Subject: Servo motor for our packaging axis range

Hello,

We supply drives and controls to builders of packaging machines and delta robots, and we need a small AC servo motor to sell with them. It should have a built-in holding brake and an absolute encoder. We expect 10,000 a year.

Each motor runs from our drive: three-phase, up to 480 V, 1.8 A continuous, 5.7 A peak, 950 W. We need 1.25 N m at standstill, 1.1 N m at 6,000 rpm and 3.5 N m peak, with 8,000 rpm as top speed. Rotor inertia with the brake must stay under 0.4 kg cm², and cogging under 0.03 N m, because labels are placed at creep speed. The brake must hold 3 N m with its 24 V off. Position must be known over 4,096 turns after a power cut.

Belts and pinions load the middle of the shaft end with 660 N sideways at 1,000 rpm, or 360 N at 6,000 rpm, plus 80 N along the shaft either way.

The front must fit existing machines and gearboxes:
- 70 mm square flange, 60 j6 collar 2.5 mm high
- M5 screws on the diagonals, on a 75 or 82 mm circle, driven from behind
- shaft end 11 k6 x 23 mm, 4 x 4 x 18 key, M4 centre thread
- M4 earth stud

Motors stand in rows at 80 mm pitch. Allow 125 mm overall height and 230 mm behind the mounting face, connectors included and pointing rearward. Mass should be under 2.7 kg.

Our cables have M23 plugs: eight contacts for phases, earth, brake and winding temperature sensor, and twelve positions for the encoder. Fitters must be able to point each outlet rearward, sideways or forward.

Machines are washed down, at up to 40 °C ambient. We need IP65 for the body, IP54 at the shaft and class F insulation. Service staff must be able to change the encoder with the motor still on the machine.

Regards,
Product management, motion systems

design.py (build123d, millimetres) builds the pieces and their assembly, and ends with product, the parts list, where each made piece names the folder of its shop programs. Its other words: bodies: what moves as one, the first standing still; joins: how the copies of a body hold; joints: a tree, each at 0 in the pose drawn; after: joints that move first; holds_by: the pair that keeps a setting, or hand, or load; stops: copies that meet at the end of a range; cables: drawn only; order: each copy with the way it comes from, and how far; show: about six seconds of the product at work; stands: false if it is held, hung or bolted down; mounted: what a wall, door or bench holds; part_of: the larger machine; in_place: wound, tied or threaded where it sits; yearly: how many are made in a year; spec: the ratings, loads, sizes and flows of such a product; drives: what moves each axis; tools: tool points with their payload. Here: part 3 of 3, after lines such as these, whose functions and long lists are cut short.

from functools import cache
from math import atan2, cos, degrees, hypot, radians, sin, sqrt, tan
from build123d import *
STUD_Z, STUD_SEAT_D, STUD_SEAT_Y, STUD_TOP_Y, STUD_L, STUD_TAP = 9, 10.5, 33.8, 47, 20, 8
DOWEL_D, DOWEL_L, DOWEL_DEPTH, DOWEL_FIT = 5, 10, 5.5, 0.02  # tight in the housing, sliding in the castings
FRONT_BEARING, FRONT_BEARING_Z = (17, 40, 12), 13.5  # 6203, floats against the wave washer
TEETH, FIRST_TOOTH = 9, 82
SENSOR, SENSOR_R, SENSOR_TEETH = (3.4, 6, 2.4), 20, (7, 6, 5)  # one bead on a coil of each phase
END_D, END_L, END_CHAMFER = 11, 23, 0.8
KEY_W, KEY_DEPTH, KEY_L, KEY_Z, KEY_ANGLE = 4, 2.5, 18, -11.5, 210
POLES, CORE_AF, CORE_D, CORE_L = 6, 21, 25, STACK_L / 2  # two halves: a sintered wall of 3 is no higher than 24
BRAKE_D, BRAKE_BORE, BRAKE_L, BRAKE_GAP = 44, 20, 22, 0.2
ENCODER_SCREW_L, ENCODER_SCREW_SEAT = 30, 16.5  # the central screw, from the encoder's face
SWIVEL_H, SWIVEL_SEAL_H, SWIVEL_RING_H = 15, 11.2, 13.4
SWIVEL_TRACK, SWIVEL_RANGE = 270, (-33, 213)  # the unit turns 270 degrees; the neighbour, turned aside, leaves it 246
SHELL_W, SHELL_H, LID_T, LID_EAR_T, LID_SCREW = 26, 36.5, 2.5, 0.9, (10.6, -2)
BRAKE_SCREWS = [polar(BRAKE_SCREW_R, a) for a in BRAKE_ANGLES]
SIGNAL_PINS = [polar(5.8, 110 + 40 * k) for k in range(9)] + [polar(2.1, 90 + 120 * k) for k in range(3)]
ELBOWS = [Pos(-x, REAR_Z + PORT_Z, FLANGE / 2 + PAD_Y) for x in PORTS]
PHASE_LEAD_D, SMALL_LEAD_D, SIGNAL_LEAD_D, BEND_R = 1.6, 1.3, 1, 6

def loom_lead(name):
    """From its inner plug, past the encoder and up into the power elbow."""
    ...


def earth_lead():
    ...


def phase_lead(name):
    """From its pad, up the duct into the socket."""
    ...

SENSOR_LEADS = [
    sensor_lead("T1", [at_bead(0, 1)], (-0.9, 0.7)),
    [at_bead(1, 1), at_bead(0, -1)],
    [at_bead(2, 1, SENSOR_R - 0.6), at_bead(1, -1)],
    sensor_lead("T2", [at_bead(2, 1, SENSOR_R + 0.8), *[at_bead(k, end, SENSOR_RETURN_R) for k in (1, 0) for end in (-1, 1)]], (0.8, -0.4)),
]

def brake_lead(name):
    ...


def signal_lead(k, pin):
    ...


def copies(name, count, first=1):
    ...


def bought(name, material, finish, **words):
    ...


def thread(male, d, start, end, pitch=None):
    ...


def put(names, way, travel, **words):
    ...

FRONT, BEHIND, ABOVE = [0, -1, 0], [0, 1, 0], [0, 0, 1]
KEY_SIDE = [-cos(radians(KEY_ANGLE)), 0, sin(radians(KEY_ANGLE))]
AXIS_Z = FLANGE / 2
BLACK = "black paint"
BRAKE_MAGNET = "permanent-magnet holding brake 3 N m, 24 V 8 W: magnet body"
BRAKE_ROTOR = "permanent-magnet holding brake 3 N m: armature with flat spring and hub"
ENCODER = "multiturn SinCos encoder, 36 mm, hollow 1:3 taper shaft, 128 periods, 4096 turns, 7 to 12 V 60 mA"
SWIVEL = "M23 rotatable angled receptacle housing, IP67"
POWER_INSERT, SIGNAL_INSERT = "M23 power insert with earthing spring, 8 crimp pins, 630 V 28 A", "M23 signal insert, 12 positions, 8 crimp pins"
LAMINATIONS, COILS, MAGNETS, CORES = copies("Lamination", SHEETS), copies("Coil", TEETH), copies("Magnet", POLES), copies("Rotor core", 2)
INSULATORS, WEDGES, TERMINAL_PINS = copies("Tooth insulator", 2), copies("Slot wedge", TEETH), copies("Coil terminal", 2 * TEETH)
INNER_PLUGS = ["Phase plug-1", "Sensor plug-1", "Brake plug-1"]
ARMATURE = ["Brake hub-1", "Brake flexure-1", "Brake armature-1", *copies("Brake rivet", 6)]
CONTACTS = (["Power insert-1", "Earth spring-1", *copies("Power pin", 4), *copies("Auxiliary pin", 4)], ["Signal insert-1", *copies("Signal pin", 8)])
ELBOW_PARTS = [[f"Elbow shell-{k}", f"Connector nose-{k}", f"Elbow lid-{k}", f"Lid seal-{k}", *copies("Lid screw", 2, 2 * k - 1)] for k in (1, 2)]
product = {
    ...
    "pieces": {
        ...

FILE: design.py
        "Bandage": bought("glass-fibre banding tape in epoxy, 0.25 mm", "glass fibre", "#c9b878 plastic", grams=1.5),
        "Front bearing inner": {"bought": "BEARING 6203", "grams": 20},
        "Front bearing outer": {"bought": "BEARING 6203", "grams": 45},
        "Rear bearing inner": {"bought": "BEARING 6001", "grams": 6},
        "Rear bearing outer": {"bought": "BEARING 6001", "grams": 16},
        "Wave washer": bought("bearing preload wave washer 33 x 39.6 x 0.5, free height 3.1", "spring steel", "steel", flexible=True),
        "Front circlip": bought("circlip DIN 472 40 x 1.75", "spring steel", "blackened steel", flexible=True),
        "Rear circlip": bought("circlip DIN 472 28 x 1.2", "spring steel", "blackened steel", flexible=True),
        "Shaft circlip": bought("circlip DIN 471 12 x 1", "spring steel", "blackened steel", flexible=True),
        "Output key": bought("parallel key DIN 6885 A 4 x 4 x 18", "steel C45", "steel"),
        "Brake key": bought("parallel key DIN 6885 A 4 x 4 x 20", "steel C45", "steel"),
        "Brake shim": bought("shim ring DIN 988 12 x 18 x 0.3", "spring steel", "steel"),
        "Bearing shim": bought("shim ring DIN 988 20 x 28 x 0.2", "spring steel", "steel"),
        "Preload shim": bought("bearing shim 33 x 39.8 x 0.5", "spring steel", "blackened steel"),
        "Brake body": bought(BRAKE_MAGNET, "steel", "zinc steel", grams=163, threads=[thread(False, 3, (*p, BRAKE_L), (*p, BRAKE_L - 8)) for p in BRAKE_SCREWS]),
        "Brake coil": bought(BRAKE_MAGNET, "copper", "copper", grams=35),
        "Brake hub": bought(BRAKE_ROTOR, "aluminium", "aluminium", grams=16),
        "Brake flexure": bought(BRAKE_ROTOR, "spring steel", "blackened steel", grams=1.4),
        "Brake armature": bought(BRAKE_ROTOR, "steel", "steel", grams=17),
        "Brake rivet": bought(BRAKE_ROTOR, "steel", "steel", grams=0.14),
        "Encoder body": bought(ENCODER, "aluminium", "dark grey plastic", grams=61),
        "Encoder shaft": bought(ENCODER, "stainless steel", "steel", grams=8),
        "Encoder support": bought(ENCODER, "stainless spring steel 301", "steel", grams=2),
        "Encoder cap": bought("sealing cap 9 x 1.5, supplied with the encoder", "PA6", "black plastic", grams=0.1),
        "Encoder plug": bought("keyed crimp plug, 8 ways, pitch 1.25", "PA6", "white plastic", grams=0.5),
        "Connector base": bought(SWIVEL, "zinc", BLACK, grams=23),
        "Elbow shell": bought(SWIVEL, "zinc", BLACK, grams=55, threads=[thread(False, 2, (x, LID_SCREW[1], SHELL_H), (x, LID_SCREW[1], SHELL_H - 5)) for x in (-LID_SCREW[0], LID_SCREW[0])]),
        "Elbow lid": bought(SWIVEL, "zinc", BLACK, grams=8),
        "Connector nose": bought(SWIVEL, "zinc", "#c8c49c nickel", grams=15),
        "Lid screw": {"bought": "ISO7045 M2x5", "finish": BLACK},
        "Swivel ring": bought("snap ring for shafts 19 x 0.8", "spring steel", "steel", flexible=True),
        "Power insert": bought(POWER_INSERT, "PA6", "orange plastic", grams=5),
        "Earth spring": bought(POWER_INSERT, "phosphor bronze", "tin", grams=0.1, flexible=True),
        "Power pin": bought(POWER_INSERT, "brass", "gold", grams=0.9),
        "Auxiliary pin": bought(POWER_INSERT, "brass", "gold", grams=0.3),
        "Signal insert": bought(SIGNAL_INSERT, "PA6", "green plastic", grams=4),
        "Signal pin": bought(SIGNAL_INSERT, "brass", "gold", grams=0.3),
        "Loom tie": bought("cable tie 71 x 1.8, heat stabilised", "PA6", "white plastic", flexible=True),
        "Brake screw": {"bought": "ISO4762 M3x20"},
        "Encoder screw": {"bought": "ISO4762 M3x6"},
        "Taper screw": {"bought": f"ISO4762 M3x{ENCODER_SCREW_L}"},
        "Cover screw": {"bought": "ISO7380 M3x8", "finish": BLACK},
        "Base screw": {"bought": "ISO4762 M2.5x8", "finish": BLACK},
        "Earth screw": {"bought": "ISO4762 M4x8"},
        "Earth lug": bought("ring terminal M4, bent 90 degrees, for 0.5 mm2", "copper", "tin"),
        "Earth stud": {"bought": f"ROD M4x{STUD_L}", "finish": "zinc steel"},
        "Stud nut": {"bought": "ISO4032 M4", "finish": "zinc steel"},
        "Stud washer": {"bought": "ISO7089 M4", "finish": "zinc steel"},
        "Spring washer": bought("spring washer DIN 127 B4", "spring steel", "zinc steel"),
        "Serrated washer": bought("serrated lock washer DIN 6798 A4.3", "spring steel", "zinc steel"),
        "Dowel": {"bought": f"ISO2338 {DOWEL_D}x{DOWEL_L}"},
        "Front seal": {"bought": "ORING 60x1.5", "material": "rubber FKM"},
        "Rear seal": {"bought": "ORING 58x1.5", "material": "rubber FKM"},
        "Cover seal": {"bought": "ORING 60x1.5", "material": "rubber FKM"},
        "Base seal": {"bought": "ORING 20x1.5", "material": "rubber FKM"},
        "Swivel seal": {"bought": "ORING 17.5x1", "material": "rubber FKM"},
        "Lid seal": {"bought": "ORING 15x1", "material": "rubber FKM"},
        "Shaft seal": bought("rotary shaft lip seal DIN 3760 A 17 x 40 x 7", "rubber FKM", "black plastic", grams=10, flexible=True),
    },
    "bodies": {
        "frame": ["Housing-1"],
        "rotor": ["Shaft-1", "Output key-1", "Brake key-1", *CORES, *copies("Balancing ring", 2), *MAGNETS, "Bandage-1", "Front bearing inner-1",
                  "Rear bearing inner-1", "Shaft circlip-1", *ARMATURE, *copies("Brake shim", 2), "Spacer-1", "Encoder shaft-1", "Taper screw-1"],
        "power elbow": ELBOW_PARTS[0] + CONTACTS[0],
        "feedback elbow": ELBOW_PARTS[1] + CONTACTS[1],
    },
    "joins": [
        *[[a, b, "glue"] for a, b in zip(LAMINATIONS, LAMINATIONS[1:])],  # bonding varnish, baked under pressure
        *[[sheet, "Housing-1", "press"] for sheet in LAMINATIONS],  # the housing is shrunk on at 150 C, over retaining compound
        *[[name, LAMINATIONS[end], "glue"] for name, end in zip(INSULATORS, (0, -1))],  # bonded on their pegs before winding
        *[[name, INSULATORS[1], "press"] for name in TERMINAL_PINS],
        *[[name, COILS[k // 2], "solder"] for k, name in enumerate(TERMINAL_PINS)],
        *[[name, "Ring board-1", "solder"] for name in TERMINAL_PINS],
        *[[name, other, "glue"] for name in INSULATORS for other in COILS],  # impregnating resin
        *[[a, b, "glue"] for names in (copies("Slot liner", TEETH), WEDGES) for a, b in zip(names, COILS)],
        *[[name, COILS[k], "glue"] for name, k in zip(copies("Thermistor", 3), SENSOR_TEETH)],
        *[[duct, other, "glue"] for duct, socket in zip(copies("Lead duct", 2), ("Phase socket-1", "Sensor socket-1")) for other in ("Ring board-1", socket)],  # epoxy
        *[[name, "Shaft-1", "press"] for name in (*CORES, "Front bearing inner-1", "Rear bearing inner-1", "Output key-1", "Brake key-1")],
        *[[name, "Shaft-1", "glue"] for name in copies("Balancing ring", 2)],
        ["Brake hub-1", "Shaft-1", "glue"],  # retaining compound takes the play out of bore and keyway
        *[[name, other, "glue"] for name in MAGNETS for other in (*CORES, "Bandage-1")],
        ["Front circlip-1", "Front shield-1", "snap"],
        ["Shaft seal-1", "Front shield-1", "press"],
        ["Rear circlip-1", "Rear housing-1", "snap"],
        ["Shaft circlip-1", "Shaft-1", "snap"],
        *[[name, "Housing-1", "press"] for name in copies("Dowel", 2)],
        *[[name, name.replace("plug", "socket"), "press"] for name in INNER_PLUGS],  # they have friction latches
        ["Encoder cap-1", "Encoder body-1", "press"],
        ["Encoder plug-1", "Encoder body-1", "press"],  # it has a friction latch
        *[[f"Swivel ring-{k}", f"Connector base-{k}", "snap"] for k in (1, 2)],
        *[[parts[0], f"Connector nose-{k}", "press"] for k, parts in enumerate(CONTACTS, 1)],  # the inserts latch in their noses
    ],
    "joints": [
        {"name": "shaft", "type": "hinge", "on": "frame", "moves": "rotor", "at": [0, FRONT_BEARING_Z + FRONT_BEARING[2] / 2, AXIS_Z], "axis": FRONT},
        *[{"name": f"{name} swivel", "type": "hinge", "on": "frame", "moves": f"{name} elbow", "at": list((elbow * Pos(0, 0, SWIVEL_SEAL_H)).position), "axis": [0, 0, way],
           "range": list(SWIVEL_RANGE), "after": {f"{other} swivel": 90}, "holds_by": [f"Swivel seal-{k}", f"Elbow shell-{k}"]}
          for k, name, other, elbow, way in zip((1, 2), ("power", "feedback"), ("feedback", "power"), ELBOWS, (1, -1))],
    ],
    "stops": [{"joint": f"{name} swivel", "at": at, "between": copies("Elbow shell", 2)} for name in ("power", "feedback") for at in SWIVEL_RANGE],
    # 9 teeth, 6 poles, 402 turns a phase in star, 0.30 mWb a tooth: 46 V per 1000 rpm and 10.7 ohm between terminals; hot, 1.8 A give 1.27 N m and 5.7 A 3.5.
    # The turning parts have 0.25 kg cm2, and 0.33 with the brake's armature.
    "drives": [{"joint": "shaft", "by": ["Coil-1", "Magnet-1"], "rated": 1.25, "peak": 3.5, "speed": 8000 * 6, "brake": True}],
    "tools": [{"on": "Shaft-1", "at": [0, -END_L / 2, AXIS_Z], "payload_kg": 67}],
    # All rails come from the servo drive in its cabinet, which also holds the fuses and the stop circuit: it removes torque and drops the brake.
    # The leads are insulated in ETFE, for 150 C; those in the power connector for 600 V, and the thermistor's own twice over.
    # U, V, W: to 480 V, 1.8 A, 5.7 A peak; power connector, 0.5 mm2 leads, phase plug and socket, duct, ring board, three coils in series, star point.
    # PE: power connector, spring to its shell, 0.5 mm2 lead, lug on the rear housing; the stud on the front shield is a second earth point.
    # Brake: 24 V 0.33 A from the drive's brake output; power connector, two 0.25 mm2 leads, brake plug and socket.
    # Thermistor: 2.5 V from the drive's temperature input; power connector, two 0.25 mm2 leads, sensor plug and socket, duct, three beads in series.
    # Encoder: 7 to 12 V 60 mA and ground, SIN, REFSIN, COS, REFCOS and the RS-485 pair; feedback connector, eight leads, keyed plug.
    "cables": [
        *[{"d": PHASE_LEAD_D, "finish": f"{colour} plastic", "through": lead(name)} for name, colour in zip("UVW", ("brown", "black", "grey")) for lead in (loom_lead, phase_lead)],
        {"d": PHASE_LEAD_D, "finish": "#9acd32 plastic", "through": earth_lead()},
        *[{"d": SMALL_LEAD_D, "finish": f"{colour} plastic", "through": lead(name)} for name, colour in (("B+", "red"), ("B-", "blue")) for lead in (loom_lead, brake_lead)],
        *[{"d": SMALL_LEAD_D, "finish": "white plastic", "through": loom_lead(name)} for name in ("T1", "T2")],
        *[{"d": SIGNAL_LEAD_D, "finish": "white plastic", "through": lead} for lead in SENSOR_LEADS],
        *[{"d": SIGNAL_LEAD_D, "finish": f"{colour} plastic", "through": signal_lead(k, pin)}
          for k, (pin, colour) in enumerate(zip(sorted(SIGNAL_PINS[:8]), ("red", "white", "brown", "pink", "black", "blue", "grey", "green")))],
    ],
    # Screws in the castings go in with medium threadlocker, the tie screws at 1.2 N m; the earth screw and stud are locked by their washers.
    # The taper screw goes in at 1 N m against the closed brake, also with threadlocker: its 1.7 kN make the taper hold 2 N m, against 0.05 at peak acceleration.
    # The stator is shrunk in on a mandrel that clocks its slots to the housing's dowel hole, so that the sockets meet their windows.
    # The power loom comes crimped, with its three plugs, which drop through the port one after another.
    "order": [
        {"group": "stator", "steps": [
            {"put": LAMINATIONS[:1]},
            *[put(sheet, BEHIND, 10) for sheet in LAMINATIONS[1:]],
            put(INSULATORS[0], FRONT, 15),
            put(copies("Slot liner", TEETH), BEHIND, 45),
            put(INSULATORS[1], BEHIND, 15),
            put(TERMINAL_PINS, BEHIND, 15),
            {"put": COILS, "in_place": "wound"},
            put(WEDGES, BEHIND, 65),
            put(copies("Thermistor", 3), BEHIND, 15),
            put("Ring board-1", BEHIND, 15),
            put(copies("Lead duct", 2), BEHIND, 15),
            put(["Phase socket-1", "Sensor socket-1"], BEHIND, 15),
        ]},
        {"group": "wound housing", "steps": [
            {"put": ["Housing-1"]},
            put("@stator", FRONT, 80),
            put("Dowel-1", FRONT, 15),
            put("Dowel-2", BEHIND, 15),
        ]},
        {"group": "rotor", "steps": [
            {"put": ["Shaft-1"]},
            put("Balancing ring-1", BEHIND, 110),
            *[put(name, BEHIND, 110) for name in CORES],  # in a sleeve that lines up their ribs
            *[put(name, [-cos(radians(KEY_ANGLE + k * 360 / POLES)), 0, sin(radians(KEY_ANGLE + k * 360 / POLES))], 15) for k, name in enumerate(MAGNETS)],
            put("Balancing ring-2", BEHIND, 75),
            {"put": ["Bandage-1"], "in_place": "wound"},
            put("Brake key-1", KEY_SIDE, 20),
            put(ARMATURE, BEHIND, 50),
            put("Brake shim-1", BEHIND, 40),
            put("Spacer-1", BEHIND, 40),
        ]},
        {"group": "shield", "steps": [{"put": ["Front shield-1"]}, put("Front seal-1", BEHIND, 10)]},
        {"group": "cover", "steps": [{"put": ["End cover-1"]}, put("Cover seal-1", FRONT, 10)]},

        *[{"group": f"base {k}", "steps": [
            {"put": [f"Connector base-{k}"]},
            put(f"Base seal-{k}", [0, 0, -1], 10),
            put(f"Swivel seal-{k}", ABOVE, 10),
            put(f"Swivel ring-{k}", ABOVE, 10),
        ]} for k in (1, 2)],
        *[{"group": f"lid {k}", "steps": [{"put": [f"Elbow lid-{k}"]}, put(f"Lid seal-{k}", [0, 0, -1], 10)]} for k in (1, 2)],
        {"put": ["Rear housing-1"]},
        put(["Rear bearing inner-1", "Rear bearing outer-1"], FRONT, 20),
        put("Bearing shim-1", FRONT, 10),
        put("Rear circlip-1", FRONT, 10),
        put("Rear seal-1", FRONT, 10),
        put(["Brake body-1", "Brake coil-1", "Brake socket-1"], FRONT, 20),
        put(copies("Brake screw", 3), BEHIND, 60),
        put("@rotor", FRONT, 50),
        put("Brake shim-2", BEHIND, 45),
        put("Shaft circlip-1", BEHIND, 45),
        put("@wound housing", FRONT, 170),
        put(["Front bearing inner-1", "Front bearing outer-1"], FRONT, 60),
        put("@shield", FRONT, 60),
        put(copies("Tie screw", 4), FRONT, 150),
        put("Wave washer-1", FRONT, 45),
        put("Preload shim-1", FRONT, 45),
        put("Front circlip-1", FRONT, 45),
        put("Shaft seal-1", FRONT, 45),  # with its lip greased
        put("Earth lug-1", BEHIND, 45),
        put("Serrated washer-2", BEHIND, 45),
        put("Earth screw-1", BEHIND, 50),
        {"put": copies("Loom tie", 2), "in_place": "tied"},
        *[put(f"@base {k}", ABOVE, 20) for k in (1, 2)],
        put(copies("Base screw", 8), ABOVE, 25),
        *[step for k, parts, contacts in zip((1, 2), ELBOW_PARTS, CONTACTS)
          for step in (put(parts[:2], ABOVE, 20), put(contacts, BEHIND, 35), put(f"@lid {k}", ABOVE, 10), put(parts[4:], ABOVE, 10))],
        put(INNER_PLUGS, BEHIND, 50),
        put(["Encoder body-1", "Encoder shaft-1", "Encoder support-1"], BEHIND, 50),
        put("Taper screw-1", BEHIND, 50),
        put(copies("Encoder screw", 2), BEHIND, 50),
        put("Encoder cap-1", BEHIND, 10),
        put("Encoder plug-1", BEHIND, 25),
        put("@cover", BEHIND, 15),
        put(copies("Cover screw", 4), BEHIND, 15),
        *[put(name, ABOVE, 20) for name in ("Earth stud-1", "Serrated washer-1", "Stud nut-1", "Stud washer-1", "Spring washer-1", "Stud nut-2")],
        put("Output key-1", KEY_SIDE, 15),
    ],
    "show": [
        {"move": {"power swivel": 90, "feedback swivel": 90}, "seconds": 1},
        {"move": {"power swivel": 0, "feedback swivel": 0}, "seconds": 1},
        {"move": {"shaft": 180}, "seconds": 0.8},
        {"move": {"shaft": -180}, "seconds": 1},
        {"move": {"shaft": 1080}, "seconds": 2.5},
    ],
    "stands": False,
    "mounted": ["Front shield-1"],
    "part_of": "packaging machine axis",
    "spec": {
        "size": [None, None, 111],
        "grams": 2300,
        "volts": 480,
        "watts": 950,
        "ip": 54,  # at the shaft; the body is IP65
        "mates": [["Front shield-1", "PCD 82"], ["Front shield-1", "PCD 75"]],
        "loads": [
            {"on": "Shaft-1", "newtons": 660, "way": [0, 0, -1], "at": [0, -END_L / 2, AXIS_Z]},
            {"on": "Shaft-1", "newtons": 80, "way": BEHIND, "at": [0, -END_L, AXIS_Z]},
            {"joint": "shaft", "newton_metres": 3.5},
        ],
    },
}
